**Gantry-mounted collaborative arm for welding small tanks**

**Who and why**
- For small tank makers who weld by hand. We are a young firm and want our first machines in pilot users' shops this year.
- We will sell and repair the arm ourselves, so it is part of the job.

**Work**
- Typical shell: 360 mm across, 380 mm tall, tacked to a 390 mm square plate. Seams may lie 3 mm off.
- Low work table: at least 850 x 1,050 mm, top no higher than 370 mm.
- An overhead hoist sets the work down. At least 600 mm of the table's width must clear overhead.

**Performance**
- Gantry strokes: at least 1,300 mm along, 1,300 mm up, 900 mm across, at 250 mm/s
- Arm: at least 1.0 m from shoulder to wrist; 10 kg payload
- MIG welding up to 180 A, one shift a day
- Torch repeats within ±0.5 mm

**Site**
- Ceiling 3.0 m; parked at mid-stroke, within 2.6 x 2.6 m
- At most 550 kg, no floor anchors
- Spatter and grinding dust; arm to IP54
- 400 V three-phase and 6 bar air. Control cabinet and welding source stand apart and are not part of this job.

**Safety and service**
- People work nearby: ISO 10218 and ISO/TS 15066; the arm must feel contact at the tool
- Nothing may drop if power or any one drive part fails
- Users change wearing parts on site with hand tools

**Interfaces**
- Tool: ISO 9409-1-50-4-M6
- Arm base, to fit our test stands: four M8 on a 170 mm circle; two opposite 8 mm pins on the same circle, each 15° from a bolt

**Volume, cost, maker**
- 20 machines a year
- Parts and labour under €60,000 each
- Built by a small machine shop. It can mill pieces up to 600 mm long; longer ones it only saws and drills. No single tool may cost over €5,000.

The designer's answer:

## What the gantry has to carry

1. **Load cases.** I allow 32 kg for the saddle, 64 kg for the boom, about 30 kg for the arm and 10 kg of payload. That is some 135 kg to lift, or 1,330 N. These masses are estimates until the first machine is weighed.
   - The worst moment comes with the boom fully out and the arm stretched along it. The arm's base is then 1.5 m from the column's middle, and the moment is about 1.2 kNm.
   - The worst tipping case is the column fully forward with the arm reaching ahead. About 50 kg·m then acts beyond the front feet, against about 170 kg·m from column and base. The machine stands without anchors.

## Round the tank, and out of the hoist's way

2. **A column on one side.** A portal over the table would be stiffer, but its bridge and far leg stand where the hoist and operator work. A travelling column leaves that side open. Two outriggers, 1,580 mm long, put feet under the arm's side.

3. **The whole boom slides.** On a fixed cantilever beam, the arm could retract but the beam would still hang over the table. Here the boom withdraws by 520 mm, which leaves about 700 mm of the table open above once the arm is swung away. The price is a tail that sweeps out on the other side and must be guarded.

4. **The arm hangs.** From above it can go round a shell without reaching over it. The table stands on its own feet, so knocks on the work do not reach the gantry frame.

5. **Slotted aluminium profile, no welded frame.** A welded frame needs faces over 2 m long machined for the guides, and the shop mills only 600 mm. Profiles are sawn and drilled. Button-screw heads slide into the neighbour's slot and are tightened through 8 mm key holes. The column's four 80 x 80 posts stand directly over the two floor units, 600 mm apart.

## Lifting and holding 135 kg

6. **Belts on all three axes.** Ball screws would be stiffer, but three long screws with their supports work against the cost aim. Five belt units share one pulley, one belt section and one anchor. A 26-tooth pulley with 8 mm pitch moves 208 mm a turn. A counterweight for the lift would add another 135 kg and take the machine past 550 kg.

7. **One motor per pair of units.** A 65 mm tube couples the two drive pulleys, which saves a servo, gear and drive on both travel and lift. Belt teeth may not line up between the units, so one anchor screw in the second unit shifts its carriage by up to half a tooth either way to square the pair.

8. **Gear ratios.**
   - Lift: 1,330 N at 33.1 mm is 44 Nm. A 1.9 Nm servo through 40:1 at 90% gives 68 Nm. At 250 mm/s it turns at 250/208 x 60 x 40 = 2,885 rpm, just under its 3,000.
   - Travel and boom: 10:1 gives 17 Nm, or 520 N. That accelerates the 285 kg column and its load at about 1.8 m/s², before friction.

9. **Two holds on the lift.** The motor brake holds 2 x 40 = 80 Nm, or 2.4 kN, but only through gear, coupling and belts. A spring-applied lock of 5 kN therefore grips a separate 20 mm rod and holds the saddle itself. Air releases it.

10. **Guides.** Each floor and lift unit has a size 20 ball rail with two runners 280 mm apart. The 1.2 kNm puts 1,200 / (2 x 0.28) = 2.1 kN sideways on each lift runner. The rail is set against an extruded shoulder, which keeps it straight over 1.9 m. An M5 screw clamps it with about 5 kN, which at a friction of 0.15 holds 0.75 kN, so a runner's 2.1 kN needs three screws close by. Nine screws to a rail, up to 240 mm apart, would give it one or two. Every hole therefore has its screw, 31 in all and 60 mm apart, and the runners are slid on afterwards. A steel strip covers the slot against spatter.

## A boom that reaches 1.5 m

11. **Sixteen track rollers.** They run on two 10 mm hardened shafts in the boom's own profile. With four rows on each side of the middle, the outermost at 210 mm, the worst roller sees about 0.7 kN along its axis from the moment. Four rollers at the ends alone would see twice that.

12. **Beam and unit act together.** A 120 x 120 beam lies against the belt unit. Three plates tie them on top. Below, the 20 mm arm adapter is screwed to both, so they cannot gape when the arm pulls sideways.

## Six joints from three sizes

13. **Modules.** Two large, one medium and three small joints share one layout: crossed roller bearing, 101:1 strain wave gear, frameless motor, brake, two encoders and drive board. Peaks are 330, 150 and 56 Nm. Links of 612.7 and 571.6 mm give 1,184 mm from shoulder to wrist.

14. **Brake.** A sprung pin drops into a six-toothed wheel on the motor shaft, so a joint at rest can sink at most 60/101 = 0.6°. The wheel sits on a ring that slips at 4.2 Nm in the large joints. That is 424 Nm at the output, above the 330 Nm peak, so the pin holds any normal load and still spares the gear when it catches a moving arm.

15. **Housings and caps.** Die-casting tools exceed the €5,000 limit, and milling from solid wastes most of the block. Housings are sand-cast A356 over one core, with 4.5 mm walls, then bored. Caps are PA12 sintered from powder, which needs no tool; the empty elbow uses the medium joint's cap.

16. **Links between joints.** Tubes of 108 and 86 mm with 3 mm walls are bonded and screwed to turned ends. Every socket takes a spigot with radial screws, sealed by an O-ring and a rubber band. Power and bus pass through a 12 mm tube inside each hollow shaft.

## Arc, wire and contact

17. **Tool end.** The flange's face hangs on a 2.5 mm ring whose strain a sensor reads. A 4 mm laminate disc, four bushes and a ceramic pin keep welding current out of the bearings. Two laser sensors find seams that lie off their place.

18. **Feeding.** An air-cooled 300 A torch avoids water hoses along the arm. The feeder rides on the boom's tip, which keeps the hose short but allows only a 100 mm spool. The 29 mm hose has about 750 mm free at the elbow, to let it fold. Three energy chains carry the lines to column, saddle and boom.

## Making, at 20 a year

- Frame and unit profiles: sawn from extrusion, drilled in jigs.
- Plates: laser-cut, most then drilled. Sheet brackets: laser-cut and bent once.
- Slides, carriages, heads: sawn and milled; the longest is 490 mm.
- Joint flanges and shafts: turned, with the shafts' seats ground.
- Bought: rails, rollers, belts, servos, gears, bearings, chains, torch.

## Assembly and service

1. Build and level the base frame.
2. Fit and couple the floor units, square their carriages, then clamp them down.
3. Screw base plate and posts to the carriages, and slide the rungs in from above.
4. Add lift units, lift drive and rod lock, then saddle and boom.
5. Hang the arm joint by joint; fit torch, chains, plugs and table.

The belt anchors' beds are open at the ends, so a belt is changed with its carriage in place. Each joint's cap comes off with three or four screws. The board and the brake under it stay captive, though, behind an encoder ring that is glued to the cable tube.

## Check against the brief

- **Strokes:** met; 1,500, 1,500 and 1,000 mm between buffers, less 12 mm at each end for the switches. The lowest lift positions need the arm level and clear of the work.
- **Speed 250 mm/s:** met; the lift's motor turns at 2,885 of its 3,000 rpm, the other two at 721.
- **Reach 1.0 m:** met, 1,184 mm.
- **Payload 10 kg:** missed for continuous holding at full reach. The shoulder needs about 270 Nm against 178 rated, the elbow 125 against 87. Both are within peak, so for moments only. With a 2 kg torch they need about 168 and 71 Nm. The elbow can hold that; the shoulder has only 6% in hand, on estimated masses, and must be checked once the arm is weighed. For 10 kg the shoulder needs a gear and motor rated well above 270 Nm, and the elbow a large joint; both add weight, as do the second brakes named under "No drop", so these sums and the lift's must be done again.
- **Table:** met, 955 x 1,200 mm, 332 mm high.
- **Shell 360 x 380 mm:** the model's welding run follows half of the base seam. The other half isn't shown and must be run before release, watching how the hose winds round the arm's base.
- **Hoist opening 600 mm:** met, about 700 mm.
- **Ceiling and parked size:** met, 2.69 m high and about 2.33 x 2.35 m.
- **Mass 550 kg:** 480 kg estimated; to be weighed.
- **No anchors:** met by the tipping estimate; emergency stops to be tested.
- **180 A:** the welding plug is rated for 200 A; a full shift is to be tested, and the 100 mm spool will need frequent changes. The pilot users must be asked whether they accept these; if not, a larger feeder is needed.
- **Supply:** 400 V goes to the cabinet, outside this job. The rod lock is specified to release at 6 bar, all that the site has, so its maker must name the lowest pressure that still frees it.
- **±0.5 mm and 3 mm seam error:** to be tested. Belt stretch and boom sag are the main doubts.
- **IP54, and dust at the guides:** to be tested. The boom unit's slot faces down and has no cover strip; it needs one if dust gets in. The joints' lip seals run on bare aluminium, which dust will score, so the output flanges need a hard running face.
- **Contact sensing and safety standards:** at the tool, missed with 10 kg and otherwise to be tested; the sensor's range is 100 N, and 10 kg already uses 98 N of it. It must cover 98 N plus the contact force that ISO/TS 15066 allows, and the moments of both, for which it now has only 10 Nm; the flange's thin ring must be worked out again to suit. The gantry itself feels no contact, so people must be kept clear of it by guards or scanners that are not yet part of the design.
- **No drop:** on the lift, two independent holds for a power failure, to be proved by test. But the lock closes only when its air is cut, and nothing on the saddle senses a fall, so a gear or coupling that breaks in motion would let it drop: missed. A height encoder on the saddle must vent the lock, through a valve beside it, as soon as it disagrees with the motor's; whether the lock can catch a moving load, and after what drop, must be tested. In the arm, every joint has a brake for a power failure, but it holds through the gear, so a broken gear would let the arm fall: missed there. Every joint after the first needs a second brake on its output side, set off when its two encoders disagree. The housings have no room for it and must grow; its size and the added weight must be worked out.
- **Service with hand tools:** met for belts and torch; missed for the arm's brakes, because of the glued encoder rings. Screwed clamps must hold both rings of each joint instead, and their angles be set anew after a repair. The motor's ring is only 2.5 mm thick and lies 3 mm under the board, so its clamp needs a longer shaft, spacers and cable tube, and higher caps on the medium and small joints.
- **Tool flange and base pattern:** met; four M6 on 50 mm, and four M8 with two 8 mm pins on 170 mm, each pin 15° from a bolt.
- **600 mm of milling:** met, 490 mm at most.
- **€5,000 a tool:** not costed; the linear units' profiles need extrusion dies and the housings casting patterns, all to be quoted.
- **€60,000:** not costed; parts must be priced and hours counted. Belts, single motors per pair, sand castings and shared modules serve it.
- **Other weak spots:** the three rail screws nearest a runner hold 2.25 kN by friction against its 2.1 kN, which leaves little in hand, so creep under side load needs a test. A heavier arm may use up that margin: the sum must be redone with it, and if it fails, the 0.3 mm gap opposite the rail's shoulder be filled. At some elbow angles the hose may lie on the elbow and bend tighter than 87 mm, three times its diameter; watch this at the trial run, and move the straps if it does.

The model that follows has none of these changes yet. It cannot be released until saddle and arm are safe from falling, shoulder and elbow can hold 10 kg, the force sensor has its wider range, the encoder rings are clamped by screws, the whole base seam has been run, and the guards or scanners are designed. Whether that leaves time for pilot machines this year has still to be planned.

design.py (build123d, millimetres) builds the pieces and their assembly, and ends with product, the parts list, where each made piece names the folder of its shop programs. Part 1 of 4:

FILE: design.py
"""Nine-axis welding robot: a six-axis collaborative arm hung from a three-axis belt gantry of slotted profile."""

import functools
import itertools
import math
from collections import namedtuple
from contextlib import contextmanager
from types import SimpleNamespace

from build123d import *


# Slotted profile, 40 mm grid, slot 8
GRID, SLOT, LIP, SLOT_DEPTH, CORE, PROFILE_WALL = 40, 8.2, 4, 12.2, 6.8, 2.8
PROFILE_WEB, WEBBED_FROM = 2.4, 120  # diagonal webs inside the wide sections
KEY_HOLE, CAP, FOOT_PLATE = 8, 4, 16
CAP_PIN_D, CAP_PIN_L, CAP_LEAD_IN, CAP_BLADE = CORE + 0.04, 9, 0.8, 1.2

# Base frame
FRAME_Z, FRAME_TOP = 120, 160
OUTRIGGER_X, OUTRIGGER_L, OUTRIGGER_Y = -500, 1580, (0, 2050)
POST_Z, POST_L = 72, 84
MID_X, MID_Y, TRACK = -75, 1025, 600
FLOOR_X = (MID_X - TRACK / 2, MID_X + TRACK / 2)
LONG_L, CROSS_L, CROSS_PITCH = 1930, TRACK - 80, 502.5
CROSS_Y = tuple(MID_Y + k * CROSS_PITCH for k in (-1, 0, 1))
PANEL_T = 6
SUPPORT_Y = (110, 1940)

# Size 80 unit: x along it
UNIT, UNIT_L, STROKE, OPENING = 80, 2180, 1500, 50
DECK, RAIL_L, RAIL_H, RUNNER_H, RUNNER_X = 26.4, 1900, 17.5, 30, (-140, 140)
RAIL_BED = 20.3  # between the extruded shoulders
RAIL_SCREWS = tuple(60 * k for k in range(-15, 16))  # one in every hole of the rail
RUNNER_SCREWS = tuple((x, y) for x in (-18, 18) for y in (-16, 16))
CARRIAGE_L, CARRIAGE_TOP, NECK, NECK_Y, CHANNEL, CHANNEL_Z = 400, 100, 48, 19, 56, 90
NECK_X, NECK_SEAT = (-190, -90, 0, 90, 190), 75.6  # the screws' heads lie below the cover strip
WING_Y, WING_Z = 34, 81
TABLE_SCREWS = tuple((x, y) for x in (-110, 0, 110) for y in (-WING_Y, WING_Y))
DEFLECTOR_L, DEFLECTOR_SCREW_Z, STRIP_W, STRIP_T, STRIP_SCREWS = 40, 91, 55, 0.2, ((14, -9), (14, 9))
BUFFER_D, BUFFER_L, BUFFER_Z, STOP_L, STOP_W, STOP_H, STOP_SCREW_X = 20, 20, 26, 45, 20, 36, 24
SWITCH_LEAD, SWITCH_HEAD, SWITCH_SPACER, VANE_REACH, VANE_T, VANE_SCREWS = 12, 19, 9, 276, 6, (-170, 60)  # a switch opens SWITCH_LEAD before its buffer
CLAMP_GROOVE, CLAMP_H, CLAMP_W = 16, 30, 40
# Toothed belt 8M, 30 wide, on 26 teeth: 208 mm a turn
TEETH, BELT_PITCH, BELT_W, BELT_T, PULLEY_D, PULLEY_W = 26, 8, 30, 2.2, 64.8, 34
GROOVE_R, GROOVE_DEPTH = 2.6, 3.6  # ISO 13050, 8M
# Each end of the belt lies in a toothed anchor, one fixed and one that its screw draws in; places count from the slide's end
ANCHOR_TEETH, ANCHOR_W, ANCHOR_H, ANCHOR_AXIS, ANCHOR_AT = 10, 20, 14, 5.2, 12
BED_L, BARREL_AT, SCREW_SLOT_END, TONGUE_AT, TONGUE_H, LUG = 103, 114, 133, 140, 2.6, 11
HEAD_L, POCKET_W, POCKET_H, POCKET_L, RECESS_D, RECESS_Y = 84, 44, 73, 79, 60, 38
BEARING_D, HUB_Y, CLIP_Y, CLIP_W, CLIP_D = 47, 21.5, 33.5, 1.85, 49.5  # 6005 bearings between DIN 472 circlips
SEAT_GRIP = 0.012  # M7 seats for the outer rings
FLANGE_SCREWS = tuple((x, z) for x in (-36, 36) for z in (-19, 19))
SHAFT_D, SHAFT_Y, STUB_D, STUB_Y, KEY_W, KEY_L, KEY_Y, KEYSEAT = 25, 37, 20, 70, 6, 22, 55, 3.5  # DIN 6885 keys
SYNC_D, SYNC_WALL, SYNC_HUB_L, SYNC_SCREW_Z, SYNC_GAP = 65, 3.5, 30, 42, 41
FRAME_80 = SimpleNamespace(size=UNIT, length=UNIT_L, deck=DECK, axis=40, slot=48, ports=tuple((y, z) for y in (-31, 31) for z in (9, 71)))
FRAME_120 = SimpleNamespace(size=120, length=1810, deck=62, axis=80, slot=98, ports=tuple((y, z) for y in (-52, 52) for z in (10, 110)))

# Column
COLUMN_Y, COLUMN_D, BASE_T = 995, 420, 20
BASE_Z = FRAME_TOP + CARRIAGE_TOP
COLUMN_Z, COLUMN_L, RUNG_Z, SIDE_RUNG_L = BASE_Z + BASE_T, 2280, (500, 1180, 1860, 2520), COLUMN_D - 160
COLUMN_FRONT, COLUMN_BACK = COLUMN_Y - COLUMN_D / 2, COLUMN_Y + COLUMN_D / 2
LIFT_TRACK, LIFT_Z = 320, 1510
LIFT_X = (MID_X - LIFT_TRACK / 2, MID_X + LIFT_TRACK / 2)
GUSSET_SCREWS = ((0, 0), (0, 420), (-240, 0))
ROD_X, ROD_OUT, ROD_D, ROD_SOCKET = -90, 62, 20, 20
ROD_SCREWS = ((-18, -20), (18, 20))
LANTERN_L, LANTERN, LIFT_GEAR_SCREWS = 130, 90, tuple((x, y) for x in (-36, 36) for y in (-36, 36))
MOTOR_SCREWS = tuple((35 * math.cos(math.radians(a)), 35 * math.sin(math.radians(a))) for a in (45, 135, 225, 315))  # 60 mm servo flange

# Saddle and boom
SADDLE_Z, SADDLE_W, SADDLE_T = 1940, 490, 20
SADDLE_Y = COLUMN_FRONT - CARRIAGE_TOP - SADDLE_T
SHELF_Z, SHELF_SCREWS, BOOM_SCREWS = 1822, ((-225, -20), (-225, 20), (-70, 20), (70, -20), (225, -20), (225, 20)), tuple((x, y) for x in (-215, 0, 215) for y in (-20, 20))
LOCK_SCREWS = ((-25, 40), (25, 40), (-25, 120), (25, 120))
BOOM_TOP, BOOM_Y, BOOM_X, BOOM_L, BOOM_RANGE = 2002, 465, -945, 1957, (-520, 480)
BOOM_UNIT_X, BOOM_UNIT_Y, BOOM_TABLE, BOOM_NECK_X = 30, BOOM_Y + 120, 140, (-234, -60, 60, 234)
GUIDE_Y, GUIDE_Z, GUIDE_D, ROLLERS = 50, 81, 10, tuple((s * x, y) for s in (-1, 1) for x in (75, 120, 165, 210) for y in (-26, 26))
TIE_X, TIE_T, TIE_SCREWS = (-780, -150, 480), 10, tuple((x, y) for x in (-40, 40) for y in (-40, 40))
TAIL_SCREWS = ((42, -36), (42, 36))
ADAPTER_T, ADAPTER_SCREWS = 20, tuple((x, y) for x in (-36, 36) for y in (-45, -5))
HEAD_TIES, TIE_SEAT = ((12, 28), (52, 28)), 9  # the adapter is screwed to the front head too, and so ties beam and unit together from below
FEEDER_X = 762

# Energy chains: bend radius, the two straight runs, and where the loop's centre lies
CHAIN_W, CHAIN_H, CHAIN_PITCH, CHAIN_WALL, CHAIN_TAB = 80, 35, 46, 1.5, 4
FLOOR_CHAIN = SimpleNamespace(r=100, runs=(630, 575), at=(-550, 600, 142.5))
LIFT_CHAIN = SimpleNamespace(r=125, runs=(650, 540), at=(-460, 859.5, 1320))
BOOM_CHAIN = SimpleNamespace(r=142.5, runs=(250, 1100), at=(-410, 310, 1942))
TRAY_Y, TRAY_L, TRAY_SCREWS = 100, 1170, (60, 585, 1110)
TRAY_ARM_X, TRAY_Z, TRAY_ARM_L, TRAY_BEAM_L, CHAIN_POST_L, CHAIN_ARM_L = -85, 1762, 395, 290, 25, 235
EARTH_Y = 80  # the frame's earth screw
PLUG_X, PLUG_Y, PLUG_Z, PLUG_BRACKET_Y, PLUG_BRACKET_SCREWS = -465, tuple(88 + 54 * k for k in range(6)), 200, 62, (115, 331)

# Table and sample
TABLE_X, TABLE_Y, TABLE_TOP, PLANK_T, PLANK_W, PLANK_L, PLANKS = 380, 130, 332, 16, 150, 955, 8
LEG_L, PLANK_SLOT, PLANK_SCREW_X = 229, 50, 417.5
TANK_AT, TANK_D, TANK_H = (1195, 367), 360, 380

ARM_AT, BASE_H, BASE_D, BASE_BOLTS = (942, 490, BOOM_TOP - 120 - ADAPTER_T), 38, 190, 170
UPPER_ARM, FOREARM, ELBOW_CENTRE, ELBOW_BLEND, FLANGE_H = 612.7, 571.6, 62, 5, 29.2
POSE = (222, -45, 62, 68, 99)
SEAM_SLANT, HOUSING_WALL, CAP_WALL, GASKET, GASKET_T = 20, 4.5, 2.2, 1, 1.5
COLLAR, FRONT, ROLLER_Z, WEB, PILOT_L = 2.5, 3, 10, 3, 4
CABLE_TUBE, SHAFT_BORE, SHAFT_END, BOARD_D, BOARD_HOLE, BOARD_PCD, SPACER, SPACER_STUD = 12, 13, 16, 64, 15, 55, 12, 4.5
SPACER_ANGLES, REAR_ANGLES, SOLENOID_SCREWS = (60, 180, 300), (90, 210, 330), ((24, -8), (24, 8))
TUBE_TERMINAL, BRANCH_TERMINAL, MOTOR_TERMINAL, BRAKE_TERMINAL, TERMINAL_R, BRANCH_TERMINAL_R, TERMINAL_PITCH = 240, 0, 135, 327, 24, 19, 3.5
# In the large joints a block and a soft pad lead the transistors' heat into the rear flange
COOLER_W, COOLER_L, COOLER_H, COOLER_SCREWS, PAD_L, PAD_T = 12, 28, 9, ((0, -10), (0, 10)), 13, 2.5
COOLER_AT = Rot(0, 0, MOTOR_TERMINAL) * Pos(TERMINAL_R, 0, 0)
UPPER_TUBE, FORE_TUBE, TUBE_WALL, TUBE_SPIGOT, TUBE_SCREW_Z = 108, 86, 3, 22, 14
UPPER_STRAPS, FORE_STRAPS, HOSE_D = ((170, 0), (520, 0)), ((108, 55), (462, 15)), 29
TOOL_PCD, TOOL_SPIGOT, TOOL_RECESS = 50, 63, 31.5  # ISO 9409-1-50-4-M6
TORCH_X, TORCH_LEAN, TORCH_BEND, TORCH_ROLL, TORCH_D, TORCH_NECK = 68, 24, 30, 60, 22, 260
SENSOR_SCREWS = ((-38, -17), (-38, 17))

# A socket takes the spigot of the next piece; radial screws lie under its rubber band
Socket = namedtuple("Socket", "r band spigot m count")
LARGE_SOCKET, MEDIUM_SOCKET, ELBOW_SOCKET, SMALL_SOCKET = Socket(74, 11, 14, 4, 10), Socket(58, 10, 14, 4, 8), Socket(50, 10, 14, 4, 8), Socket(44, 8, 12, 3, 6)


def module(**sizes):
    """One size of joint. z runs from the output face into the housing, whose branch points along x. Its inside is."""
    j = SimpleNamespace(**sizes)
    j.gear_z = ROLLER_Z + j.roller_w
    j.wall_z = j.gear_z + j.gear_l
    j.stator_z = j.wall_z + j.ball[2] + 2
    j.sleeve_z = j.stator_z + j.stator_l + j.ball[2] - 2
    j.rear_z = j.sleeve_z + 5
    j.seam_z = j.centre + 0.72 * j.r
    j.rear_pcd = (j.stator_d + j.sleeve_d) / 2
    j.cap_pcd = 2 * round(0.815 * j.r, 1)
    return j


LARGE = module(name="Large", r=75, centre=89.3, branch=89.7, top=100, socket=LARGE_SOCKET, blend=10, size=32, cap_angles=(45, 135, 225, 315), cap_screw=(4, 55),
               gear_d=120, gear_l=44, gear_screws=(105, 8, 5, 60), cup_d=82, cup_bore=26, roller_bore=55, roller_w=15, roller_split=88, out_screws=(67, 8, 6, 35), boss=8,
               stator_d=92, stator_l=50, rotor_d=56, sleeve_d=106, ball=(25, 37, 7), bearing="6805", peak=330, rated=178, speed=120, watts=600, slip=4.2)
MEDIUM = module(name="Medium", r=59, centre=62.7, branch=70, top=80, socket=MEDIUM_SOCKET, blend=7, size=25, cap_angles=(60, 180, 300), cap_screw=(3, 40),
                gear_d=95, gear_l=34, gear_screws=(83, 8, 4, 50), cup_d=63, cup_bore=20, roller_bore=35, roller_w=15, roller_split=66, out_screws=(46, 8, 5, 35), boss=8,
                stator_d=70, stator_l=28, rotor_d=42, sleeve_d=84, ball=(20, 32, 7), bearing="6804", peak=150, rated=87, speed=180, watts=370, slip=1.9)
SMALL = module(name="Small", r=45, centre=63, branch=56.9, top=58, socket=SMALL_SOCKET, blend=9, size=20, cap_angles=(60, 180, 300), cap_screw=(3, 40),
               gear_d=70, gear_l=28, gear_screws=(62, 6, 3, 40), cup_d=51, cup_bore=16, roller_bore=20, roller_w=12, roller_split=45, out_screws=(30, 6, 4, 30), boss=6,
               stator_d=50, stator_l=20, rotor_d=30, sleeve_d=63, ball=(17, 26, 5), bearing="6803", peak=56, rated=40, speed=180, watts=170, slip=0.9)
GEAR_RATIO = 101
UPPER_TUBE_L = UPPER_ARM - LARGE.branch - MEDIUM.branch - 2 * COLLAR
FORE_TUBE_L = FOREARM - MEDIUM.branch - SMALL.branch - 2 * COLLAR

PITCH = {2.5: 0.45, 3: 0.5, 4: 0.7, 5: 0.8, 6: 1, 8: 1.25, 10: 1.5, 12: 1.75, 16: 2}
TAP_DRILL = {2.5: 2.05, 3: 2.5, 4: 3.3, 5: 4.2, 6: 5, 8: 6.8, 10: 8.5, 12: 10.2, 16: 14}
CLEAR = {2.5: 2.9, 3: 3.4, 4: 4.5, 5: 5.5, 6: 6.6, 8: 9, 10: 11}
HEAD = {2.5: 4.5, 3: 5.5, 4: 7, 5: 8.5, 6: 10, 8: 13, 10: 16}
X, Y, Z = Vector(1, 0, 0), Vector(0, 1, 0), Vector(0, 0, 1)
UP = (Align.CENTER, Align.CENTER, Align.MIN)

# ---------------------------------------------------------------- features

PIECES, MAKERS, HOLES, CONTOURS = {}, {}, {}, {}
Drilled = namedtuple("Drilled", "at way d depth tap tap_depth sink bore bore_depth ream", defaults=(0,) * 6)


def piece(name, material, finish=None, **words):
    """Enters a made piece, or with bought=... a bought one, in the parts list."""
    def enter(make):
        PIECES[name] = {"material": material, "finish": finish or material, **words}
        if "bought" not in words:
            PIECES[name]["folder"] = make.__name__.removeprefix("make_")
        MAKERS[name] = functools.cache(make)
        return MAKERS[name]
    return enter


def plain(at, way, d, depth, ream=False):
    return Drilled(Vector(at), Vector(way), d, depth, ream=ream)


def tapped(at, way, m, deep, through=False):
    """Threaded to that depth; a blind hole is drilled three pitches deeper."""
    return Drilled(Vector(at), Vector(way), TAP_DRILL[m], deep + (2.5 if through else 3) * PITCH[m], m, deep + 2 * PITCH[m] * through)


def sunk(at, way, m, depth):
    """For an ISO 10642 head."""
    return Drilled(Vector(at), Vector(way), CLEAR[m], depth, sink=2.24 * m)


def counterbored(at, way, m, depth, seat):
    return Drilled(Vector(at), Vector(way), CLEAR[m], depth, bore=HEAD[m] + 1, bore_depth=seat)


def drill(holes):
    """Cuts holes in the piece that is being built, and returns them for its programs."""
    tools = []
    for h in holes:
        r = h.d / 2
        mouth = [(r, 0)]
        if h.tap:
            mouth = [(h.tap / 2, 0), (h.tap / 2, h.tap_depth), (r, h.tap_depth)]
        if h.sink:
            mouth = [(h.sink / 2 + 1, -1), (r, h.sink / 2 - r)]
        if h.bore:
            mouth = [(h.bore / 2, 0), (h.bore / 2, h.bore_depth), (r, h.bore_depth)]
        points = [(0, -1 if h.sink else -0.5), mouth[0] if h.sink else (mouth[0][0], -0.5), *mouth[1:], (r, h.depth), (0, h.depth + 0.6 * r)]
        tool = Solid.revolve(Face(Wire.make_polygon([(x, 0, z) for x, z in points])), 360, Axis.Z)
        tools.append(tool.moved(Location(Plane(h.at, z_dir=h.way))))
    add(tools, mode=Mode.SUBTRACT)
    return list(holes)


def finished(build, holes=(), contour=()):
    """Keeps a piece's holes and turned contour for its programs."""
    part = build.part
    HOLES[id(part)], CONTOURS[id(part)] = list(holes), contour
    return part


def contour_of(part):
    return CONTOURS[id(part)]


def holes_of(part):
    return HOLES[id(part)]


def circle_of(pcd, angles):
    angles = [360 * (k + 0.5) / angles for k in range(angles)] if isinstance(angles, int) else angles
    return [(pcd / 2 * math.cos(math.radians(a)), pcd / 2 * math.sin(math.radians(a))) for a in angles]


def chamfered(points):
    """Corners given as (x, y, c) are cut back by c."""
    out = []
    for k, p in enumerate(points):
        here = Vector(*p[:2])
        for other in (points[k - 1], points[(k + 1) % len(points)]) if len(p) > 2 else ():
            out.append(tuple(here + (Vector(*other[:2]) - here).normalized() * p[2])[:2])
        if len(p) == 2:
            out.append(p)
    return out


def outline(points, plane=Plane.XY):
    points = chamfered(points)
    if sum(a[0] * b[1] - a[1] * b[0] for a, b in zip(points, points[1:] + points[:1])) < 0:
        points.reverse()
    with BuildSketch(plane) as sketch:
        Polygon(*points, align=None)
    return sketch.sketch


def mirrored(half):
    """A closed outline from its right half."""
    return [*half, *[(-p[0], *p[1:]) for p in reversed(half) if p[0]]]


def turn(points, mode=Mode.ADD):
    """Revolves (r, z) about z."""
    revolve(outline(points, Plane.XZ), Axis.Z, mode=mode)
    return chamfered(points)


def block(x, y, z, mode=Mode.ADD):
    with Locations((sum(x) / 2, sum(y) / 2, sum(z) / 2)):
        Box(abs(x[1] - x[0]), abs(y[1] - y[0]), abs(z[1] - z[0]), mode=mode)


def rod(d, length, at=(0, 0, 0), way=Z, mode=Mode.ADD):
    with Locations(Plane(at, z_dir=way)):
        Cylinder(d / 2, length, align=UP, mode=mode)


def rounded(w, h, r, at=(0, 0), plane=Plane.XY):
    with BuildSketch(plane) as sketch:
        with Locations(at):
            RectangleRounded(w, h, r)
    return sketch.sketch


def ring(outer, inner, z0, z1):
    with BuildPart() as p:
        with BuildSketch(Plane.XY.offset(z0)):
            Circle(outer / 2)
            Circle(inner / 2, mode=Mode.SUBTRACT)
        extrude(amount=z1 - z0)
    return finished(p)


def thread(m, at, way, length, male=False):
    return {"male": male, "d": m, "pitch": PITCH[m], "from": list(at), "to": list(Vector(at) + Vector(way) * length)}


def frame(origin, z, x):
    return Location(Plane(origin, x_dir=x, z_dir=z))


def point(where, *xyz):
    return (where * Pos(*xyz)).position


def direction(where, way):
    return point(where, *way) - where.position


# ---------------------------------------------------------------- fasteners

def fastener(standard, m, length):
    """ISO 4762 cap screw, ISO 7380 button screw or ISO 10642 countersunk screw, with its hexagon socket."""
    r, head = m / 2, HEAD[m] / 2
    top, rim = {"ISO4762": (m, [(r, 0), (head, 0), (head, m, 0.1 * m), (0, m)]),
                "ISO7380": (0.55 * m, [(r, 0), (0.875 * m, 0), (0.875 * m, 0.1 * m), (0.7 * m, 0.38 * m), (0.42 * m, 0.55 * m), (0, 0.55 * m)]),
                "ISO10642": (0, [(r, -0.62 * m), (1.12 * m, 0), (0, 0)])}[standard]
    with BuildPart() as p:
        turn([(0, -length), (r, -length, min(0.12 * m, 0.6)), *rim])
        with BuildSketch(Plane.XY.offset(top)):
            RegularPolygon(m * (0.4 if standard == "ISO4762" else 0.31), 6, major_radius=False)
        extrude(amount=-m * (0.55 if standard == "ISO4762" else 0.33), mode=Mode.SUBTRACT)
    return p.part


def screw(m, length, kind="Screw"):
    """The name of that screw in the parts list."""
    name, standard = f"{kind} M{m}x{length}", {"Screw": "ISO4762", "Button screw": "ISO7380", "Countersunk screw": "ISO10642"}[kind]
    if name not in PIECES:
        PIECES[name] = {"bought": f"{standard} M{m}x{length}"}
        MAKERS[name] = functools.cache(lambda: fastener(standard, m, length))
    return name


def button(m, length):
    return screw(m, length, "Button screw")


def countersunk(m, length):
    return screw(m, length, "Countersunk screw")


def set_screw(m, length):
    with BuildPart() as p:
        turn([(0, -length), (m / 2, -length, m / 8), (m / 2, 0, 0.5), (0, 0)])
        with BuildSketch():
            RegularPolygon(m / 4, 6, major_radius=False)
        extrude(amount=-m / 2, mode=Mode.SUBTRACT)
    return p.part


def bush(outside, bore, length, collar):
    """Lines a hole that cables pass; its collar lies on z = 0."""
    with BuildPart() as p:
        turn([(bore / 2, -length), (outside / 2, -length), (outside / 2, 0), (outside / 2 + collar, 0), (outside / 2 + collar, collar), (bore / 2, collar)])
    return p.part


def slot_nut(m):
    """Lies under the lips of a slot 8; z = 0 is the profile's face, x runs along the slot."""
    with BuildPart() as p:
        extrude(outline(mirrored([(3.9, -0.5), (3.9, -LIP), (7.8, -LIP), (7.8, -8.3), (6, -10)]), Plane.YZ), amount=10, both=True)
        rod(m, 12, (0, 0, -11), mode=Mode.SUBTRACT)
    return p.part


@piece("Slot nut M8", "steel", "zinc steel", bought="T-slot nut, slot 8, M8", threads=[thread(8, (0, 0, -0.5), -Z, 9.5)])
def make_slot_nut_m8():
    return slot_nut(8)


@piece("Slot nut M6", "steel", "zinc steel", bought="T-slot nut, slot 8, M6", threads=[thread(6, (0, 0, -0.5), -Z, 9.5)])
def make_slot_nut_m6():
    return slot_nut(6)


@piece("Slot nut M4", "steel", "zinc steel", bought="T-slot nut, slot 5, M4", threads=[thread(4, (0, 0, -0.3), -Z, 4.7)])
def make_slot_nut_m4():
    with BuildPart() as p:
        extrude(outline(mirrored([(2.45, -0.3), (2.45, -1.8), (4.2, -1.8), (4.2, -5)]), Plane.YZ), amount=6, both=True)
        rod(4, 6, (0, 0, -5.5), mode=Mode.SUBTRACT)
    return p.part


def nut(m, flats, height):
    with BuildPart() as p:
        with BuildSketch():
            RegularPolygon(flats / 2, 6, major_radius=False)
            Circle(m / 2, mode=Mode.SUBTRACT)
        extrude(amount=height)
    return p.part


@piece("Lock nut", "steel", "zinc steel", bought="ISO4032 M16")
def make_lock_nut():
    return nut(16, 24, 14.8)


@piece("Nut M5", "steel", "zinc steel", bought="ISO7040 M5")
def make_nut_m5():
    with BuildPart() as p:
        add(nut(5, 8, 4.7))
        turn([(2.5, 4.7), (3.75, 4.7), (3.2, 6.2), (2.5, 6.2)])
    return p.part


@piece("Phasing screw M5x110", "steel", "zinc steel", bought="socket cap screw M5 x 110, fully threaded, 8.8", threads=[thread(5, (0, 0, 0), -Z, 110, male=True)])
def make_phasing_screw_m5x110():
    return fastener("ISO4762", 5, 110)


@piece("Nut M6", "steel", "zinc steel", bought="ISO7040 M6")
def make_nut_m6():
    with BuildPart() as p:
        add(nut(6, 10, 5.2))
        turn([(3, 5.2), (4.7, 5.2), (4, 7), (3, 7)])
    return p.part


WASHER_T = 2


@piece("Washer M8", "steel", "zinc steel", bought="large washer ISO 7093 M8, 24 x 8.4 x 2")
def make_washer_m8():
    """Bridges the slot under a screw that passes through a profile."""
    return ring(24, 8.4, 0, WASHER_T)


@piece("Earth lug", "copper", "zinc steel", bought="ring terminal M6 for 4 mm2, on a toothed contact washer")
def make_earth_lug():
    with BuildPart() as p:
        rod(14, 2)
        block((0, 12), (-3, 3), (0, 2))
        block((9, 20), (-3, 3), (0, 6))
        rod(6.4, 2, mode=Mode.SUBTRACT)
    return p.part


@piece("Levelling foot", "steel", "black plastic", bought="levelling foot 80 mm, M16 x 90, 10 kN", grams=290, threads=[thread(16, (0, 0, 30), Z, 76, male=True)])
def make_levelling_foot():
    with BuildPart() as p:
        turn([(0, 0), (40, 0), (40, 6), (34, 10), (14, 17), (7, 21), (7, 30), (8, 30), (8, 106, 1), (0, 106)])
    return p.part


# ---------------------------------------------------------------- slotted profile

def slot_shape():
    return mirrored([(SLOT / 2, 1), (SLOT / 2, -LIP), (8.2, -LIP), (8.2, -8.5), (4.5, -SLOT_DEPTH)])


def slot_wall(reach):
    return mirrored([(10.8, 0), (10.8, -9.5), (6.5, -14), (6.5, -reach, 3)] if reach > 15 else [(10.8, 0), (10.8, -9.5), (5.5, -reach)])


def grid(size):
    return [GRID * k - size / 2 + GRID / 2 for k in range(size // GRID)]


def cores(w, h):
    return [(x, y) for x in grid(w) for y in grid(h)]


@functools.cache
def section(w, h, across=None):
    """Hollow section with a screw core behind every slot; across moves the slots off the grid. Webs brace a wide section from core to core."""
    slots = [Location((0, 0, 0), (0, 0, a)) * Pos(u, depth / 2) for a, width, depth in ((0, w, h), (90, h, w), (180, w, h), (270, h, w)) for u in across or grid(width)]
    centres = sorted({tuple(round(v, 3) for v in point(s, 0, -GRID / 2, 0)) for s in slots})
    webs = [(Vector(a), Vector(b)) for a, b in itertools.combinations(centres, 2) if w >= WEBBED_FROM and abs(a[0] - b[0]) == abs(a[1] - b[1])]
    with BuildSketch() as voids:
        Rectangle(w - 2 * PROFILE_WALL, h - 2 * PROFILE_WALL)
        with Locations(*slots):
            Polygon(*chamfered(slot_wall(26.5))[::-1], align=None, mode=Mode.SUBTRACT)
        for a, b in webs:
            with Locations((a + b) / 2):
                Rectangle((b - a).length, PROFILE_WEB, rotation=math.copysign(45, b.Y - a.Y), mode=Mode.SUBTRACT)
    with BuildSketch() as sketch:
        RectangleRounded(w, h, 3)
        add(voids.sketch, mode=Mode.SUBTRACT)
        with Locations(*slots):
            Polygon(*slot_shape()[::-1], align=None, mode=Mode.SUBTRACT)
        with Locations(*centres):
            Circle(CORE / 2, mode=Mode.SUBTRACT)
    return sketch.sketch


def diagonal(toward, up):
    """Where the two screws of a butt joint lie, about the middle of the member that points that way."""
    return [(Vector(toward).cross(up) + up) * (s * GRID / 2) for s in (1, -1)]


def key_holes(face, at, up, through):
    """Lets the key reach the button screws of a member that butts on that face."""
    return [plain(Vector(at) + off - face * (through / 2), face, KEY_HOLE, through - 8) for off in diagonal(-face, up)]


def end_threads(length, start=(), end=()):
    return [tapped((*tuple(c)[:2], z), way, 8, 22) for spots, z, way in ((start, 0, Z), (end, length, -Z)) for c in spots]


def profile(w, h, length, holes=(), across=None):
    with BuildPart() as p:
        extrude(section(w, h, across), amount=length)
        if holes:
            drill(holes)
    return finished(p, holes)


def member(length, holes=()):
    """80 x 80, to butt between two others."""
    return profile(80, 80, length, [*end_threads(length, diagonal(-Z, Y), diagonal(Z, Y)), *holes])


PROFILE, PLATE, SHEET = "aluminium 6063-T6", "aluminium 6061-T6", "aluminium 5052-H32"
SILVER, BLACK = "aluminium", "black anodised aluminium"
FOOT_SCREWS, WIDE_FOOT_SCREWS, OUTRIGGER_SCREWS = ((20, 20), (-20, -20)), ((40, 20), (-40, -20)), tuple((x, y) for x in (-40, 40) for y in (-20, 20))


@piece("Outrigger", PROFILE, SILVER)
def make_outrigger():
    keys = [h for x in FLOOR_X for face in (X, -X) for h in key_holes(face, (0, 0, x - OUTRIGGER_X), Y, 120)]
    return profile(120, 80, OUTRIGGER_L, end_threads(OUTRIGGER_L, OUTRIGGER_SCREWS, OUTRIGGER_SCREWS) + keys)


@piece("Outrigger post", PROFILE, SILVER)
def make_outrigger_post():
    keys = [plain((x, -40, FRAME_Z - POST_Z + z), Y, KEY_HOLE, 72) for x, z in OUTRIGGER_SCREWS]
    return profile(120, 80, POST_L, [tapped((x, y, 0), Z, 8, 16) for x, y in WIDE_FOOT_SCREWS] + keys)


@piece("Support post", PROFILE, SILVER)
def make_support_post():
    keys = [plain((40, y, FRAME_Z - POST_Z + z), -X, KEY_HOLE, 72) for y, z in cores(80, 80)]
    return profile(80, 80, POST_L, [tapped((x, y, 0), Z, 8, 16) for x, y in FOOT_SCREWS] + keys)


@piece("Long beam", PROFILE, SILVER)
def make_long_beam():
    return member(LONG_L, [h for y in CROSS_Y for h in key_holes(-X, (0, 0, y - MID_Y + LONG_L / 2), Y, 80)])


@piece("Cross member", PROFILE, SILVER)
def make_cross_member():
    return member(CROSS_L)


@piece("Side rung", PROFILE, SILVER)
def make_side_rung():
    return member(SIDE_RUNG_L)


@piece("Column post", PROFILE, SILVER)
def make_column_post():
    keys = [h for z in RUNG_Z for face in (X, Y) for h in key_holes(face, (0, 0, z - COLUMN_Z), Z, 80)]
    return profile(80, 80, COLUMN_L, end_threads(COLUMN_L, cores(80, 80)) + keys)


@piece("Shelf", PROFILE, SILVER)
def make_shelf():
    keys = [plain((-60, z, SADDLE_W / 2 + x), X, KEY_HOLE, 112) for x, z in SHELF_SCREWS]
    keys += [plain((y - 20, -40, SADDLE_W / 2 + x), Y, KEY_HOLE, 72) for x, y in BOOM_SCREWS]
    return profile(120, 80, SADDLE_W, keys)


@piece("Boom beam", PROFILE, SILVER)
def make_boom_beam():
    return profile(120, 120, BOOM_L, across=(-20, 20))


@piece("Tray arm", PROFILE, SILVER)
def make_tray_arm():
    return profile(80, 40, TRAY_ARM_L, end_threads(TRAY_ARM_L, end=cores(80, 40)) + [plain((-40, 0, z), X, KEY_HOLE, 72) for z in (20, 60)])


@piece("Tray beam", PROFILE, SILVER)
def make_tray_beam():
    return profile(80, 40, TRAY_BEAM_L, end_threads(TRAY_BEAM_L, end=cores(80, 40)))


@piece("Chain post", PLATE, SILVER)
def make_chain_post():
    with BuildPart() as p:
        Box(80, 40, CHAIN_POST_L, align=UP)
        holes = drill([plain((x, 0, CHAIN_POST_L), -Z, CLEAR[8], CHAIN_POST_L) for x in (-20, 20)])
    return finished(p, holes)


@piece("Chain arm", PROFILE, SILVER)
def make_chain_arm():
    return profile(40, 40, CHAIN_ARM_L, [plain((0, 20, CHAIN_ARM_L - z), -Y, CLEAR[8], 40) for z in (20, 60)])


@piece("Table leg", PROFILE, SILVER)
def make_table_leg():
    keys = [h for face in (X, Y) for h in key_holes(face, (0, 0, LEG_L - 40), Z, 80)]
    return profile(80, 80, LEG_L, end_threads(LEG_L, FOOT_SCREWS) + keys)


@piece("Front apron", PROFILE, SILVER)
def make_front_apron():
    return member(PLANK_L - 160)


@piece("Side apron", PROFILE, SILVER)
def make_side_apron():
    return member(PLANKS * PLANK_W - 160)


@piece("Plank", PROFILE, SILVER)
def make_plank():
    with BuildPart() as p:
        with BuildSketch():
            RectangleRounded(PLANK_W, PLANK_T, 1)
            with Locations(*[(k * PLANK_SLOT, PLANK_T / 2) for k in (-1, 0, 1)]):
                Polygon(*slot_shape()[::-1], align=None, mode=Mode.SUBTRACT)
            with GridLocations(PLANK_SLOT, 0, 2, 1):
                RectangleRounded(28, 10, 2, mode=Mode.SUBTRACT)
            with GridLocations(133, 0, 2, 1):
                RectangleRounded(11, 10, 2, mode=Mode.SUBTRACT)
        extrude(amount=PLANK_L)
        holes = drill([plain((PLANK_SLOT, PLANK_T / 2 - SLOT_DEPTH, PLANK_L / 2 + s * PLANK_SCREW_X), -Y, CLEAR[4], 5) for s in (1, -1)])
    return finished(p, holes)


PLANK_SCREWS = [s * (PLANK_W * (k + 0.5) - PLANK_SLOT) for s in (-1, 1) for k in range(PLANKS // 2)]


@piece("Slot bar", "mild steel S235", "zinc steel")
def make_slot_bar():
    with BuildPart() as p:
        block((-500, 500), (-7.5, 7.5), (-LIP - 4, -LIP))
        holes = drill([tapped((x, 0, -LIP), -Z, 4, 4, through=True) for x in PLANK_SCREWS])
    return finished(p, holes)


def end_cap(w, h, spots):
    """Moulded catalogue cap. A ribbed pin is pushed into the first core; a blade in the last keeps it from turning, and gives toward the pin."""
    pin, blade = Vector(spots[0]), Vector(spots[-1])
    with BuildPart() as p:
        extrude(rounded(w, h, 3), amount=CAP)
        chamfer(p.edges().group_by(Axis.Z)[-1], 1)
        with BuildSketch():
            with Locations(blade):
                Circle(CAP_PIN_D / 2)
                Rectangle(CAP_BLADE, 2 * CAP_PIN_D, rotation=math.degrees(math.atan2(blade.Y - pin.Y, blade.X - pin.X)), mode=Mode.INTERSECT)
            with Locations(pin):
                Circle(CAP_PIN_D / 2)
        extrude(amount=-CAP_PIN_L)
        chamfer(p.edges().group_by(Axis.Z)[0].filter_by(GeomType.CIRCLE), CAP_LEAD_IN)
    return p.part


@piece("Cap 80 x 80", "PA6-GF30", "black plastic", bought="profile end cap 80 x 80")
def make_cap_80_80():
    return end_cap(80, 80, cores(80, 80))


@piece("Cap 120 x 80", "PA6-GF30", "black plastic", bought="profile end cap 120 x 80")
def make_cap_120_80():
    return end_cap(120, 80, OUTRIGGER_SCREWS)


@piece("Shelf cap", "PA6-GF30", "#77808c plastic", bought="profile end cap 120 x 80, grey")
def make_shelf_cap():
    return end_cap(120, 80, OUTRIGGER_SCREWS)


@piece("Boom cap", "PA6-GF30", "#a9adb3 plastic", bought="profile end cap 120 x 120, grey")
def make_boom_cap():
    return end_cap(120, 120, OUTRIGGER_SCREWS)


@piece("Cap 80 x 40", "PA6-GF30", "black plastic", bought="profile end cap 80 x 40")
def make_cap_80_40():
    return end_cap(80, 40, cores(80, 40))


@piece("Cap 40 x 40", "PA6-GF30", "#a9adb3 plastic", bought="profile end cap 40 x 40, grey")
def make_cap_40_40():
    return end_cap(40, 40, cores(40, 40))


@piece("Plank cap", "PA6-GF30", "black plastic", bought="profile end cap 150 x 16")
def make_plank_cap():
    with BuildPart() as p:
        extrude(rounded(PLANK_W - 0.4, PLANK_T, 1), amount=CAP)
        for x in (-PLANK_SLOT / 2, PLANK_SLOT / 2):
            extrude(rounded(28, 10, 2, (x, 0)), amount=-8)
    return p.part


# ---------------------------------------------------------------- plates and brackets

def plate(points, thickness, holes, corner=3, windows=()):
    with BuildPart() as p:
        with BuildSketch():
            Polygon(*points, align=None)
            fillet(vertices(), corner)
            for window in windows:
                add(window, mode=Mode.SUBTRACT)
        extrude(amount=thickness, dir=Z)
        if holes:
            drill(holes)
    return finished(p, holes)


def oblong(x, y):
    return [(x[0], y[0]), (x[1], y[0]), (x[1], y[1]), (x[0], y[1])]


def foot_plate(w, screws):
    holes = [tapped((0, 0, 0), Z, 16, FOOT_PLATE, through=True), *[sunk((x, y, 0), Z, 8, FOOT_PLATE) for x, y in screws]]
    return plate(oblong((-w / 2, w / 2), (-40, 40)), FOOT_PLATE, holes)


@piece("Foot plate", PLATE, SILVER, threads=[thread(16, (0, 0, 0), Z, FOOT_PLATE)])
def make_foot_plate():
    return foot_plate(80, FOOT_SCREWS)


@piece("Wide foot plate", PLATE, SILVER, threads=[thread(16, (0, 0, 0), Z, FOOT_PLATE)])
def make_wide_foot_plate():
    return foot_plate(120, WIDE_FOOT_SCREWS)


@piece("Infill panel", "ABS", "#38393c plastic")
def make_infill_panel():
    w, h = CROSS_L / 2 + 12, (CROSS_PITCH - 80) / 2 + 12
    return plate(oblong((-w, w), (-h, h)), PANEL_T, (), corner=8)


POST_AT = [(x, y) for x, y in ((-1, -1), (1, -1), (1, 1), (-1, 1))]
POST_SCREWS = [(sx * TRACK / 2 + x, sy * (COLUMN_D / 2 - 40) + y) for sx, sy in POST_AT for x, y in cores(80, 80)]
BASE_SCREWS = [(s * TRACK / 2 + y, x) for s in (-1, 1) for x, y in TABLE_SCREWS]
EAR_SCREWS = [(FLOOR_CHAIN.at[0] - MID_X + s * 20, FLOOR_CHAIN.at[1] + FLOOR_CHAIN.runs[1] - COLUMN_Y) for s in (-1, 1)]
BASE_W, BOX_SCREWS = TRACK + 84, [(170, 95), (170, -35)]


@piece("Base plate", PLATE, SILVER)
def make_base_plate():
    w, d, ear = BASE_W / 2, COLUMN_D / 2, EAR_SCREWS[0][0] - 22
    holes = [sunk((x, y, 0), Z, 8, BASE_T) for x, y in POST_SCREWS] + [sunk((x, y, BASE_T), -Z, 6, BASE_T) for x, y in BASE_SCREWS] + [tapped((x, y, 0), Z, 6, 14) for x, y in EAR_SCREWS]
    holes += [tapped((x, y, BASE_T), -Z, 6, 13) for x, y in BOX_SCREWS] + [tapped((w, y, BASE_T / 2), -X, 6, 12) for y in VANE_SCREWS]
    return plate([(-w, -d), (w, -d), (w, d), (ear, d), (ear, d - 60), (-w, d - 60)], BASE_T, holes, corner=5, windows=[rounded(330, 260, 30, (-50, 0))])


@piece("Switch vane", PLATE, SILVER)
def make_switch_vane():
    """Hangs on the base plate's edge, and reaches the travel's switches."""
    return plate(oblong((-VANE_REACH, CARRIAGE_L / 2), (WING_Z - CARRIAGE_TOP, BASE_T)), VANE_T, [plain((x, BASE_T / 2, VANE_T), -Z, CLEAR[6], VANE_T) for x in VANE_SCREWS])


@piece("Switch spacer", PLATE, SILVER)
def make_switch_spacer():
    with BuildPart() as p:
        Box(40, 20, SWITCH_SPACER, align=UP)
        holes = drill([plain((0, 0, SWITCH_SPACER), -Z, CLEAR[4], SWITCH_SPACER)])
    return finished(p, holes)


SADDLE_SCREWS = [(s * LIFT_TRACK / 2 + y, x) for s in (-1, 1) for x, y in TABLE_SCREWS]
TRAY_ARM_SCREWS = [(TRAY_ARM_X - MID_X + x, TRAY_Z - SADDLE_Z) for x, _ in cores(80, 40)]
CHAIN_BRACKET_SCREWS = (10, 50)


@piece("Saddle plate", PLATE, SILVER)
def make_saddle_plate():
    """z = 0 lies on the carriages, y points up."""
    holes = [sunk((x, y, SADDLE_T), -Z, 6, SADDLE_T) for x, y in SADDLE_SCREWS + [(ROD_X - MID_X + x, y) for x, y in LOCK_SCREWS]]
    holes += [tapped((x, SHELF_Z - SADDLE_Z + y, SADDLE_T), -Z, 8, SADDLE_T, through=True) for x, y in SHELF_SCREWS]
    holes += [sunk((x, y, 0), Z, 8, SADDLE_T) for x, y in TRAY_ARM_SCREWS]
    holes += [tapped((-SADDLE_W / 2, y, SADDLE_T / 2), X, 6, 14) for y in CHAIN_BRACKET_SCREWS]
    return plate(oblong((-SADDLE_W / 2, SADDLE_W / 2), (-CARRIAGE_L / 2, CARRIAGE_L / 2)), SADDLE_T, holes, corner=5)


@piece("Gusset", PLATE, SILVER)
def make_gusset():
    return plate([(-270, -40), (50, -40), (50, 480), (-20, 480), (-270, 30)], 6, [plain((x, y, 6), -Z, CLEAR[8], 6) for x, y in GUSSET_SCREWS], corner=8)


@piece("Angle bracket", "aluminium A380", SILVER, bought="die-cast angle bracket 80 x 80, slot 8")
def make_angle_bracket():
    with BuildPart() as p:
        extrude(outline([(0, 0), (80, 0), (80, 8), (8, 80), (0, 80)], Plane.XZ), amount=19, both=True)
        block((6, 81), (-15, 15), (6, 81), Mode.SUBTRACT)
        drill([plain((60, 0, 0), Z, CLEAR[8], 6), plain((0, 0, 60), X, CLEAR[8], 6)])
    return p.part


@piece("Tie plate", PLATE, SILVER)
def make_tie_plate():
    return plate(oblong((-60, 60), (-70, 70)), TIE_T, [plain((x, y, TIE_T), -Z, CLEAR[8], TIE_T) for x, y in TIE_SCREWS], corner=8)


BASE_PINS = circle_of(BASE_BOLTS, (30, 210))
ADAPTER_TIES = [(BOOM_UNIT_X + FRAME_120.length / 2 + x - ARM_AT[0], BOOM_UNIT_Y - y - ARM_AT[1]) for x, y in HEAD_TIES]


@piece("Arm adapter", PLATE, BLACK)
def make_arm_adapter():
    holes = [tapped((x, y, 0), Z, 8, ADAPTER_T, through=True) for x, y in circle_of(BASE_BOLTS, 4)] + [sunk((x, y, 0), Z, 8, ADAPTER_T) for x, y in ADAPTER_SCREWS]
    holes += [plain((x, y, 0), Z, 8, ADAPTER_T, ream=True) for x, y in BASE_PINS] + [counterbored((x, y, 0), Z, 6, ADAPTER_T, TIE_SEAT) for x, y in ADAPTER_TIES]
    return plate(oblong((-84, 84), (-85, 98)), ADAPTER_T, holes)


@piece("Tail stop", PLATE, BLACK)
def make_tail_stop():
    return plate(oblong((-25, HEAD_L + 4), (-59.5, 59.5)), 15, [sunk((x, y, 15), -Z, 5, 15) for x, y in TAIL_SCREWS])


@piece("Rod bracket", PLATE, SILVER)
def make_rod_bracket():
    """y stands off the rung; the rod ends in the socket on top."""
    with BuildPart() as p:
        block((-30, 30), (0, 80), (-40, 40))
        rod(ROD_D + 0.2, ROD_SOCKET, (0, ROD_OUT, 40), -Z, Mode.SUBTRACT)
        holes = drill([counterbored((x, 80, z), -Y, 8, 80, 40) for x, z in ROD_SCREWS])
    return finished(p, holes)


ROD_L = RUNG_Z[-1] - RUNG_Z[0] - 80 + 2 * ROD_SOCKET


@piece("Lock rod", "hardened shaft steel", "chrome")
def make_lock_rod():
    with BuildPart() as p:
        Cylinder(ROD_D / 2, ROD_L, align=UP)
    return finished(p)


@piece("Rod lock", "aluminium", BLACK, bought="spring-applied rod lock 20 mm, 5 kN, released by air at 6 bar", grams=1600, threads=[thread(6, (x, 0, z), Y, 14) for x, z in LOCK_SCREWS])
def make_rod_lock():
    """Holds the saddle whenever the air is off, with the motor's brake or without it."""
    out = CARRIAGE_TOP - ROD_OUT
    with BuildPart() as p:
        extrude(rounded(70, 72, 5, (0, 36), Plane.XY.offset(20)), amount=120)
        rod(ROD_D + 0.4, 140, (0, out, 10), mode=Mode.SUBTRACT)
        drill([tapped((x, 0, z), Y, 6, 14) for x, z in LOCK_SCREWS])
    return p.part


PLUG_MOUTH = 34
Bent = namedtuple("Bent", "t leg floor length leg_holes floor_holes cable_holes", defaults=((),))
TRAY_T = 3
TRAY_FLOOR_Z = FLOOR_CHAIN.at[2] - FLOOR_CHAIN.r - CHAIN_H / 2 - TRAY_T
TRAY_SCREW_Z = FRAME_Z - 20 - TRAY_FLOOR_Z
TRAY = Bent(TRAY_T, TRAY_SCREW_Z + 16, 185, TRAY_L, [(y, TRAY_SCREW_Z) for y in TRAY_SCREWS], [(-FLOOR_CHAIN.at[0] + FLOOR_X[0] - 40 + s * 20, TRAY_Y + TRAY_L - FLOOR_CHAIN.at[1] - FLOOR_CHAIN.runs[0]) for s in (-1, 1)])
PLUG_BRACKET = Bent(4, 78, 92, 322, [(y - PLUG_BRACKET_Y, 60) for y in PLUG_BRACKET_SCREWS], [(FLOOR_X[0] - 40 - PLUG_X + s * 29, y - PLUG_BRACKET_Y) for y in PLUG_Y for s in (-1, 1)],
                    [(FLOOR_X[0] - 40 - PLUG_X, y - PLUG_BRACKET_Y) for y in PLUG_Y])
MOVING_BRACKET = Bent(5, 52, 184, 70, [(65 - y, 42) for y in CHAIN_BRACKET_SCREWS], [(MID_X - SADDLE_W / 2 - LIFT_CHAIN.at[0] + s * 20, 35) for s in (-1, 1)])
FIXED_BRACKET = Bent(5, 50, 89, 70, [(35 + s * 20, 36) for s in (-1, 1)], [(FLOOR_X[0] - 40 - LIFT_CHAIN.at[0] + s * 20, 35) for s in (-1, 1)])


def bent(b):
    """An angle of sheet along y: the floor lies on z = 0 and runs along x, the leg stands at x = 0."""
    with BuildPart() as p:
        with BuildSketch(Plane.XZ):
            Polygon((0, 0), (b.floor, 0), (b.floor, b.t), (b.t, b.t), (b.t, b.leg), (0, b.leg), align=None)
            for height, radius in ((0, 2.5 * b.t), (b.t, 1.5 * b.t)):
                fillet([v for v in vertices() if abs(v.Y - height) < 1e-6 and v.X < b.floor / 2], radius)
        extrude(amount=b.length, dir=Y)
        holes = [plain((0, y, z), X, CLEAR[6], b.t) for y, z in b.leg_holes] + [plain((x, y, 0), Z, CLEAR[5 if b.cable_holes else 6], b.t) for x, y in b.floor_holes]
        holes = drill(holes + [plain((x, y, 0), Z, PLUG_MOUTH, b.t) for x, y in b.cable_holes])
    return finished(p, holes)


@piece("Chain tray", SHEET, SILVER)
def make_chain_tray():
    return bent(TRAY)


@piece("Plug bracket", SHEET, SILVER)
def make_plug_bracket():
    return bent(PLUG_BRACKET)


@piece("Saddle chain bracket", SHEET, SILVER)
def make_saddle_chain_bracket():
    return bent(MOVING_BRACKET)


@piece("Column chain bracket", SHEET, SILVER)
def make_column_chain_bracket():
    return bent(FIXED_BRACKET)


# ---------------------------------------------------------------- chains, plugs and boxes

def chain_ends(c, sides):
    """The screws of the two end links: place on the mounting face, and the way into the link."""
    return [((run, y, s * c.r + s * side * CHAIN_H / 2), Z * (-s * side)) for run, s, side in zip(c.runs, (-1, 1), sides) for y in (-20, 20)]


@functools.cache
def link(inner):
    """Two side plates, which lie inside those of its neighbours in every other link, and two crossbars."""
    half = CHAIN_W / 2 - inner * (CHAIN_WALL - 0.3)
    with BuildPart() as p:
        with BuildSketch(Plane.XY.offset(half), Plane.XY.offset(CHAIN_WALL - half)):
            SlotCenterToCenter(CHAIN_PITCH, CHAIN_H - 0.6 - 0.4 * inner)
        extrude(amount=-CHAIN_WALL)
        with GridLocations(0, CHAIN_H - 3.2, 1, 2):
            Box(22, CHAIN_WALL, 2 * half - 1)
    return p.part.solid()


def tab(at, way):
    x, _, z = at
    with BuildPart() as p:
        block((x - 22, x + 14), (-CHAIN_W / 2 + 0.6, CHAIN_W / 2 - 0.6), (z, z + way.Z * CHAIN_TAB))
        for y in (-20, 20):
            rod(CLEAR[6], CHAIN_TAB, (x, y, z), way, Mode.SUBTRACT)
    return p.part.solid()


def chain(c, sides):
    """Runs along x at z = -r and +r, joined by the loop; sides: 1 where an end link is screwed on by its outer face, -1 by its inner."""
    first, arc = c.runs[0], math.pi * c.r
    whole = first + arc + c.runs[1]
    count = round(whole / CHAIN_PITCH)
    pins = []
    for s in (whole * k / count for k in range(count + 1)):
        turned = min(max(s - first, 0), arc) / c.r
        pins.append(Vector(max(first - s, s - first - arc, 0) - c.r * math.sin(turned), -c.r * math.cos(turned)))
    links = [Location((a + b) / 2, (0, 0, math.degrees(math.atan2((b - a).Y, (b - a).X)))) for a, b in zip(pins, pins[1:])]
    with BuildPart() as p:
        add([(Rot(90, 0, 0) * where * link(k % 2)).solid() for k, where in enumerate(links)] + [tab(*end) for end in chain_ends(c, sides)[::2]], clean=False)
    return p.part


def chain_words(c):
    return {"bought": f"energy chain {CHAIN_W} x {CHAIN_H}, R{c.r:g}, with end brackets", "flexible": True}

@piece("Floor chain", "PA6", "black plastic", **chain_words(FLOOR_CHAIN))
def make_floor_chain():
    return chain(FLOOR_CHAIN, (1, 1))


@piece("Lift chain", "PA6", "black plastic", **chain_words(LIFT_CHAIN))
def make_lift_chain():
    return chain(LIFT_CHAIN, (1, 1))


@piece("Boom chain", "PA6", "black plastic", **chain_words(BOOM_CHAIN))
def make_boom_chain():
    return chain(BOOM_CHAIN, (1, -1))


PLUG_THREADS = [thread(5, (s * 29, 0, 0), Z, 10) for s in (-1, 1)]


def plug_housing(hood):
    with BuildPart() as p:
        extrude(rounded(72, 43, 4), amount=54)
        extrude(rounded(76, 46, 5, plane=Plane.XY.offset(54)), amount=8)
        for x in (-24, 24):
            rod(9, 51, (x, -25.5, 66), Y)
            block((x - 4, x + 4), (-25, 25), (40, 66))
        extrude(rounded(72, 43, 4, plane=Plane.XY.offset(62)), amount=62 if hood else 10)
        if hood:
            chamfer(p.edges().group_by(Axis.Z)[-1], 2)
            rod(28, 26, (-34, 0, 104), -X)
            rod(20, 40, (-34, 0, 104), -X)
        rod(PLUG_MOUTH, 20, mode=Mode.SUBTRACT)
        drill([tapped((s * 29, 0, 0), Z, 5, 10) for s in (-1, 1)])
    return p.part


@piece("Plug", "aluminium", "#83868a paint", bought="modular connector size 10B with hood, modules for 500 V 16 A, 200 A, signals and air", grams=480, threads=PLUG_THREADS)
def make_plug():
    return plug_housing(True)


@piece("Spare socket", "aluminium", "#83868a paint", bought="modular connector size 10B with lid, 500 V 16 A", grams=290, threads=PLUG_THREADS)
def make_spare_socket():
    return plug_housing(False)


@piece("Grommet", "rubber", "black rubber", bought="cable grommet 34 x 30 x 4")
def make_grommet():
    return bush(PLUG_MOUTH, 30, PLUG_BRACKET.t, 2)


@piece("Junction box", "PC", "#8d8f88 plastic", bought="sensor distributor box, 24 V 4 A, with three cable glands", grams=650)
def make_junction_box():
    with BuildPart() as p:
        extrude(rounded(60, 150, 5), amount=5)
        extrude(rounded(60, 104, 5), amount=150)
        for y in (-32, 0, 32):
            rod(16, 18, (28, y, 110), X)
        drill([plain((0, y, 5), -Z, CLEAR[6], 5) for y in (-65, 65)])
    return p.part


FEEDER, LID_SCREWS = "wire feeder, four rolls, 24 V 100 W, with gas valve and a 100 mm spool under a smoked lid", ((28, 62), (230, 62))


@piece("Feeder case", "aluminium", "#b4b3a8 paint", bought=FEEDER, grams=4200, threads=[thread(4, (x, y, 68), -Z, 10) for x, y in LID_SCREWS])
def make_feeder_case():
    with BuildPart() as p:
        extrude(rounded(250, 142, 6, (125, 11)), amount=68)
        extrude(rounded(60, 70, 4, (0, 0)), amount=6)
        with Locations(Plane((248, 25, 44), z_dir=(1, 0, -0.45))):
            Cone(25, 21, 52, align=UP)
        block((250, 254), (-28, -6), (34, 62))
        drill([plain((-16, y, 6), -Z, CLEAR[6], 6) for y in (-20, 20)] + [tapped((x, y, 68), -Z, 4, 10) for x, y in LID_SCREWS])
    return p.part


@piece("Feeder lid", "PC", "#4d5a61 plastic", bought=FEEDER, grams=420)
def make_feeder_lid():
    with BuildPart() as p:
        extrude(rounded(238, 138, 10, (129, 11), Plane.XY.offset(68)), amount=84, taper=4)
        fillet(p.edges().group_by(Axis.Z)[-1], 3.5)
        extrude(rounded(218, 118, 6, (129, 11), Plane.XY.offset(68)), amount=80, mode=Mode.SUBTRACT)
        for x, y in LID_SCREWS:
            rod(13, 82, (x, y, 68))
        drill([counterbored((x, y, 152), -Z, 4, 84, 76) for x, y in LID_SCREWS])
    return p.part


@piece("Tank shell", "stainless steel 304", "stainless steel", bought="workpiece: tank shell tacked to its base plate", prop=True)
def make_tank_shell():
    with BuildPart() as p:
        extrude(rounded(TANK_D + 30, TANK_D + 30, 3), amount=5)
        turn([(TANK_D / 2 - 3, 5), (TANK_D / 2, 5), (TANK_D / 2, TANK_H + 5), (TANK_D / 2 - 3, TANK_H + 5)])
    return p.part


# ---------------------------------------------------------------- linear units

def belt_z(f):
    """Height of the upper run's toothed side."""
    return f.axis + PULLEY_D / 2


def port_threads(f):
    return [tapped((s * f.length / 2, y, z), X * -s, 6, 14) for s in (-1, 1) for y, z in f.ports]


def side_slot(f):
    """Slot 5 for the limit switches, as points up the right side."""
    y, z = f.size / 2, f.slot
    return [(y, z - 2.6), (y - 1.8, z - 2.6), (y - 1.8, z - 4.5), (y - 5.6, z - 4.5), (y - 5.6, z + 4.5), (y - 1.8, z + 4.5), (y - 1.8, z + 2.6), (y, z + 2.6)]


# How far the carriage's ends go
REACH = [s * (STROKE + CARRIAGE_L) / 2 for s in (-1, 1)]
BOOM_REACH = [MID_X - BOOM_UNIT_X - moved + s * SADDLE_W / 2 for s, moved in zip((-1, 1), reversed(BOOM_RANGE))]


def stop_places(f, reach):
    """The stop blocks' faces, with x pointing outward."""
    return [Pos(x, 0, f.deck) * Rot(0, 0, angle) * Pos(BUFFER_L, 0, 0) for x, angle in zip(reach, (180, 0))]


def stop_threads(f, reach, thickness):
    return [tapped(point(at, STOP_SCREW_X, 0, 0), -Z, 8, thickness, through=True) for at in stop_places(f, reach)]


@piece("Unit profile", PROFILE, SILVER)
def make_unit_profile():
    groove = [(40, CLAMP_GROOVE), (36, CLAMP_GROOVE), (36, CLAMP_GROOVE + 5.5), (40, CLAMP_GROOVE + 5.5)]
    rebate = [(28, 80), (28, 78), (OPENING / 2, 78)]
    shoulder = [(13, DECK), (13, DECK + 2), (RAIL_BED / 2, DECK + 2), (RAIL_BED / 2, DECK)]  # the rail is set against one of the two
    with BuildPart() as p:
        with BuildSketch(Plane.YZ):
            Polygon(*chamfered(mirrored([(40, 0, 1.5), *groove, *side_slot(FRAME_80), (40, 80, 1.5), *rebate, (OPENING / 2, 66), (32, 60), (32, DECK, 2), *shoulder])), align=None)
            with Locations((0, 7.75)):
                RectangleRounded(35, 9.5, 1, mode=Mode.SUBTRACT)
            with Locations((-22, 19.5), (22, 19.5)):
                RectangleRounded(21, 7, 1.5, mode=Mode.SUBTRACT)
            with Locations(*FRAME_80.ports):
                Circle(TAP_DRILL[6] / 2, mode=Mode.SUBTRACT)
        extrude(amount=UNIT_L / 2, both=True)
        deck = [tapped((x, 0, DECK), -Z, 5, 13.9, through=True) for x in RAIL_SCREWS] + stop_threads(FRAME_80, REACH, 13.9)
        holes = drill(port_threads(FRAME_80) + deck)
    return finished(p, holes)


@piece("Boom unit profile", PROFILE, SILVER)
def make_boom_unit_profile():
    room = [(OPENING / 2, 120), (OPENING / 2, 114), (46, 114), (46, 104), (52, 104), (52, 92), (47.5, 89), (47.5, 73), (56, 70), (56, FRAME_120.deck, 2)]
    with BuildPart() as p:
        with BuildSketch(Plane.YZ):
            Polygon(*chamfered(mirrored([(60, 0, 2), *side_slot(FRAME_120), (60, 120, 2), *room])), align=None)
            Polygon(*chamfered(mirrored([(9, 4), (9, 10), (14, 15), (26, 15), (31, 10), (31, 4), (46, 4), (46, 16), (56, 16), (56, 58, 2), (9, 58), (7, 54)])), align=None, mode=Mode.SUBTRACT)
            with Locations(*[Location((y, 0), (0, 0, 180)) for y in (-20, 20)]):
                Polygon(*slot_shape()[::-1], align=None, mode=Mode.SUBTRACT)
            with Locations((-GUIDE_Y, GUIDE_Z), (GUIDE_Y, GUIDE_Z)):
                Circle(GUIDE_D / 2 + 0.1, mode=Mode.SUBTRACT)
            with Locations(*FRAME_120.ports):
                Circle(TAP_DRILL[6] / 2, mode=Mode.SUBTRACT)
        extrude(amount=FRAME_120.length / 2, both=True)
        holes = drill(port_threads(FRAME_120) + stop_threads(FRAME_120, BOOM_REACH, 8))
    return finished(p, holes)
